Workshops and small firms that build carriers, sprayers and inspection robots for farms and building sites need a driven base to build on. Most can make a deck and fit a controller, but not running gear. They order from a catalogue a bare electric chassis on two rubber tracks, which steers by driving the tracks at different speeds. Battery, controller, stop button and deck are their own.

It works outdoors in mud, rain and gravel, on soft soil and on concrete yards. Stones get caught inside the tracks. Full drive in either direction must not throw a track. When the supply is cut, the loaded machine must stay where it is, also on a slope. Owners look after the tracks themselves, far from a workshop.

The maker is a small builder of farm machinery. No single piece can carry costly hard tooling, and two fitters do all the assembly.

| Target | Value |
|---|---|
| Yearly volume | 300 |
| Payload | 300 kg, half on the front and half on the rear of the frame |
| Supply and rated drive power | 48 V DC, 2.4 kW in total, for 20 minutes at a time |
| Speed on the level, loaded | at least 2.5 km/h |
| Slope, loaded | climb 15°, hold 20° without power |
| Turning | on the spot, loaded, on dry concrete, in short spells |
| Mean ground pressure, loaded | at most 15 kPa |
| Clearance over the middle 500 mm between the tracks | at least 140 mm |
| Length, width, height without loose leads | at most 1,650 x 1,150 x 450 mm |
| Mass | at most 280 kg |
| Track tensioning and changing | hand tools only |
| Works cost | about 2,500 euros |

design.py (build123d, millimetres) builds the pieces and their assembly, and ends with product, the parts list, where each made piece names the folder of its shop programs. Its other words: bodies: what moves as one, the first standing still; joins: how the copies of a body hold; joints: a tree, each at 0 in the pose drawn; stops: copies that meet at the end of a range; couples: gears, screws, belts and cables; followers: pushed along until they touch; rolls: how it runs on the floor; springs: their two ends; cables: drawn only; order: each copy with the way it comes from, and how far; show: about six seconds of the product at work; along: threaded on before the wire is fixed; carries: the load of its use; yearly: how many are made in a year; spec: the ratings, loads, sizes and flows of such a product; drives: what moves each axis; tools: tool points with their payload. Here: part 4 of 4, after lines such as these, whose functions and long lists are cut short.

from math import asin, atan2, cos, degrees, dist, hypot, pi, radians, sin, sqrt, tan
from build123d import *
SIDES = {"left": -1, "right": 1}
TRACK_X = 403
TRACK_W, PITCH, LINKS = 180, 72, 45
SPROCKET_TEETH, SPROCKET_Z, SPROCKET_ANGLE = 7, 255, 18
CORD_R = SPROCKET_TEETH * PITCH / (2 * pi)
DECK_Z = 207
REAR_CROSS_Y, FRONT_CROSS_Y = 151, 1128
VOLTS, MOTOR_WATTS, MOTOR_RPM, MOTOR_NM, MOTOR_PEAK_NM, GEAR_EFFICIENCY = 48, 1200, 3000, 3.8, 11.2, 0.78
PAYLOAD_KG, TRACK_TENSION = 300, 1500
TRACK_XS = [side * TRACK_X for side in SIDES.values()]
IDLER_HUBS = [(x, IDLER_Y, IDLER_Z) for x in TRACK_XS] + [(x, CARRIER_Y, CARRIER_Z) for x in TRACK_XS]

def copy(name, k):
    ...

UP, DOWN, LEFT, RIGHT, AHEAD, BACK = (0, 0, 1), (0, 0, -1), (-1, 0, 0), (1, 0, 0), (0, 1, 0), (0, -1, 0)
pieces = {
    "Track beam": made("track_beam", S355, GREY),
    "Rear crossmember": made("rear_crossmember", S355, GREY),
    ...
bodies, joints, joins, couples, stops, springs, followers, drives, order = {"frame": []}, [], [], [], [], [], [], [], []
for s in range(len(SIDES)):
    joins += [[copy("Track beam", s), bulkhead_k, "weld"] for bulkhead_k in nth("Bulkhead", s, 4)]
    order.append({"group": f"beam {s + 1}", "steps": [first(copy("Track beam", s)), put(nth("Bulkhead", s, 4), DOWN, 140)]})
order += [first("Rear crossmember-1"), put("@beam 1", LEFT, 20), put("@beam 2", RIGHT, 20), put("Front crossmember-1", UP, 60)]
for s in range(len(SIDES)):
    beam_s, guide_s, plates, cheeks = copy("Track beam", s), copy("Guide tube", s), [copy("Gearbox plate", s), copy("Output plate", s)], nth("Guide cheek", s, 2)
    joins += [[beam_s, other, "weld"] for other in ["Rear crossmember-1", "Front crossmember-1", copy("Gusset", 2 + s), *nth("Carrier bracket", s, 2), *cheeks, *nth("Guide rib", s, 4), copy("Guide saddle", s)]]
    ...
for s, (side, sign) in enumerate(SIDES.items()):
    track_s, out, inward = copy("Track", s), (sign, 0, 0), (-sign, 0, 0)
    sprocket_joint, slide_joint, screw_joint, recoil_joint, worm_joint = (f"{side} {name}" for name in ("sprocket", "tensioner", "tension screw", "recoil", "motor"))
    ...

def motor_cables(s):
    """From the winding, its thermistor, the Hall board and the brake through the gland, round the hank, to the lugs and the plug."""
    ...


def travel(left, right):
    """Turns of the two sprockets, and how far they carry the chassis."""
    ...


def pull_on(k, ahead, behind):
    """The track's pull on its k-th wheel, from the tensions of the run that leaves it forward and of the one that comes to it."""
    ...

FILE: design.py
TIGHT_SIDE = TRACK_TENSION + 1000 * drives[0]["peak"] / CORD_R  # at peak torque: the lower run going forward, all but that run in reverse

product = {
    "name": "Electric rubber-track chassis",
    "yearly": 300,
    "pieces": pieces,
    "bodies": bodies,
    "joins": joins,
    "joints": joints,
    "stops": stops,
    "couples": couples,
    "springs": springs,
    "followers": followers,
    "drives": drives,
    # The payload of 300 kg stands on the buyer's deck across both crossmembers, and each bears half of it on its top face.
    "tools": [{"on": member, "at": [0, y, DECK_Z], "payload_kg": PAYLOAD_KG / 2} for member, y in (("Rear crossmember-1", REAR_CROSS_Y), ("Front crossmember-1", FRONT_CROSS_Y))],
    "carries": [{"on": ["Front crossmember-1", "Rear crossmember-1"], "newtons": round(PAYLOAD_KG * 9.81)}],
    "rolls": {"along": list(AHEAD), "wheels": []},  # no wheel meets the floor: the tracks carry it along, 504 for each turn of the sprockets
    # Battery, fuse, contactor, stop button and the two controller channels belong to the machine that is built on this chassis.
    # Power rail, each side: 48 V from the controller's bridge, 30 A rated and 90 A for 10 s. Three 4 mm2 cores of the orange cable
    #   run from the ring lugs (green, blue, yellow) through the gland to the winding. They are thin-walled FEP, 3.2 across, as is
    #   the bundle of nine 0.14 mm2 cores from the white plug; the four take 7.7 of the cable's 10.
    # Sensor rail, each side: 5 V, 30 mA from the controller. Five of the nine cores go to the Hall board (plus, minus and the three
    #   Hall outputs), and two to the winding's thermistor, by which the controller cuts the current back from 120 C.
    # Brake rail, each side: 48 V, 0.31 A from the controller's brake output, which lies behind the contactor; the last two cores,
    #   sealed into the end shield with silicone. The stop button drops the contactor, and with it the bridges and the brakes.
    "cables": [cable for s in range(len(SIDES)) for cable in motor_cables(s)],
    "order": order,
    "show": [{"move": travel(2, 2), "seconds": 2.5}, {"move": travel(0, 0), "seconds": 2.5}, {"move": travel(-0.5, 0.5), "seconds": 1.5}],
    "spec": {"grams": 225000, "size": [2 * TRACK_X + TRACK_W, 1496, None], "volts": VOLTS, "watts": 2 * MOTOR_WATTS,
             "loads": [{"joint": drive["joint"], "newton_metres": drive["peak"]} for drive in drives]
             + [{"on": copy("Idler", s), **pull_on(2, TIGHT_SIDE, TIGHT_SIDE), "at": list(IDLER_HUBS[s])} for s in range(len(SIDES))]
             + [{"on": copy("Sprocket", s), **pull_on(0, TRACK_TENSION, TIGHT_SIDE), "at": [x, 0, SPROCKET_Z]} for s, x in enumerate(TRACK_XS)]},
}
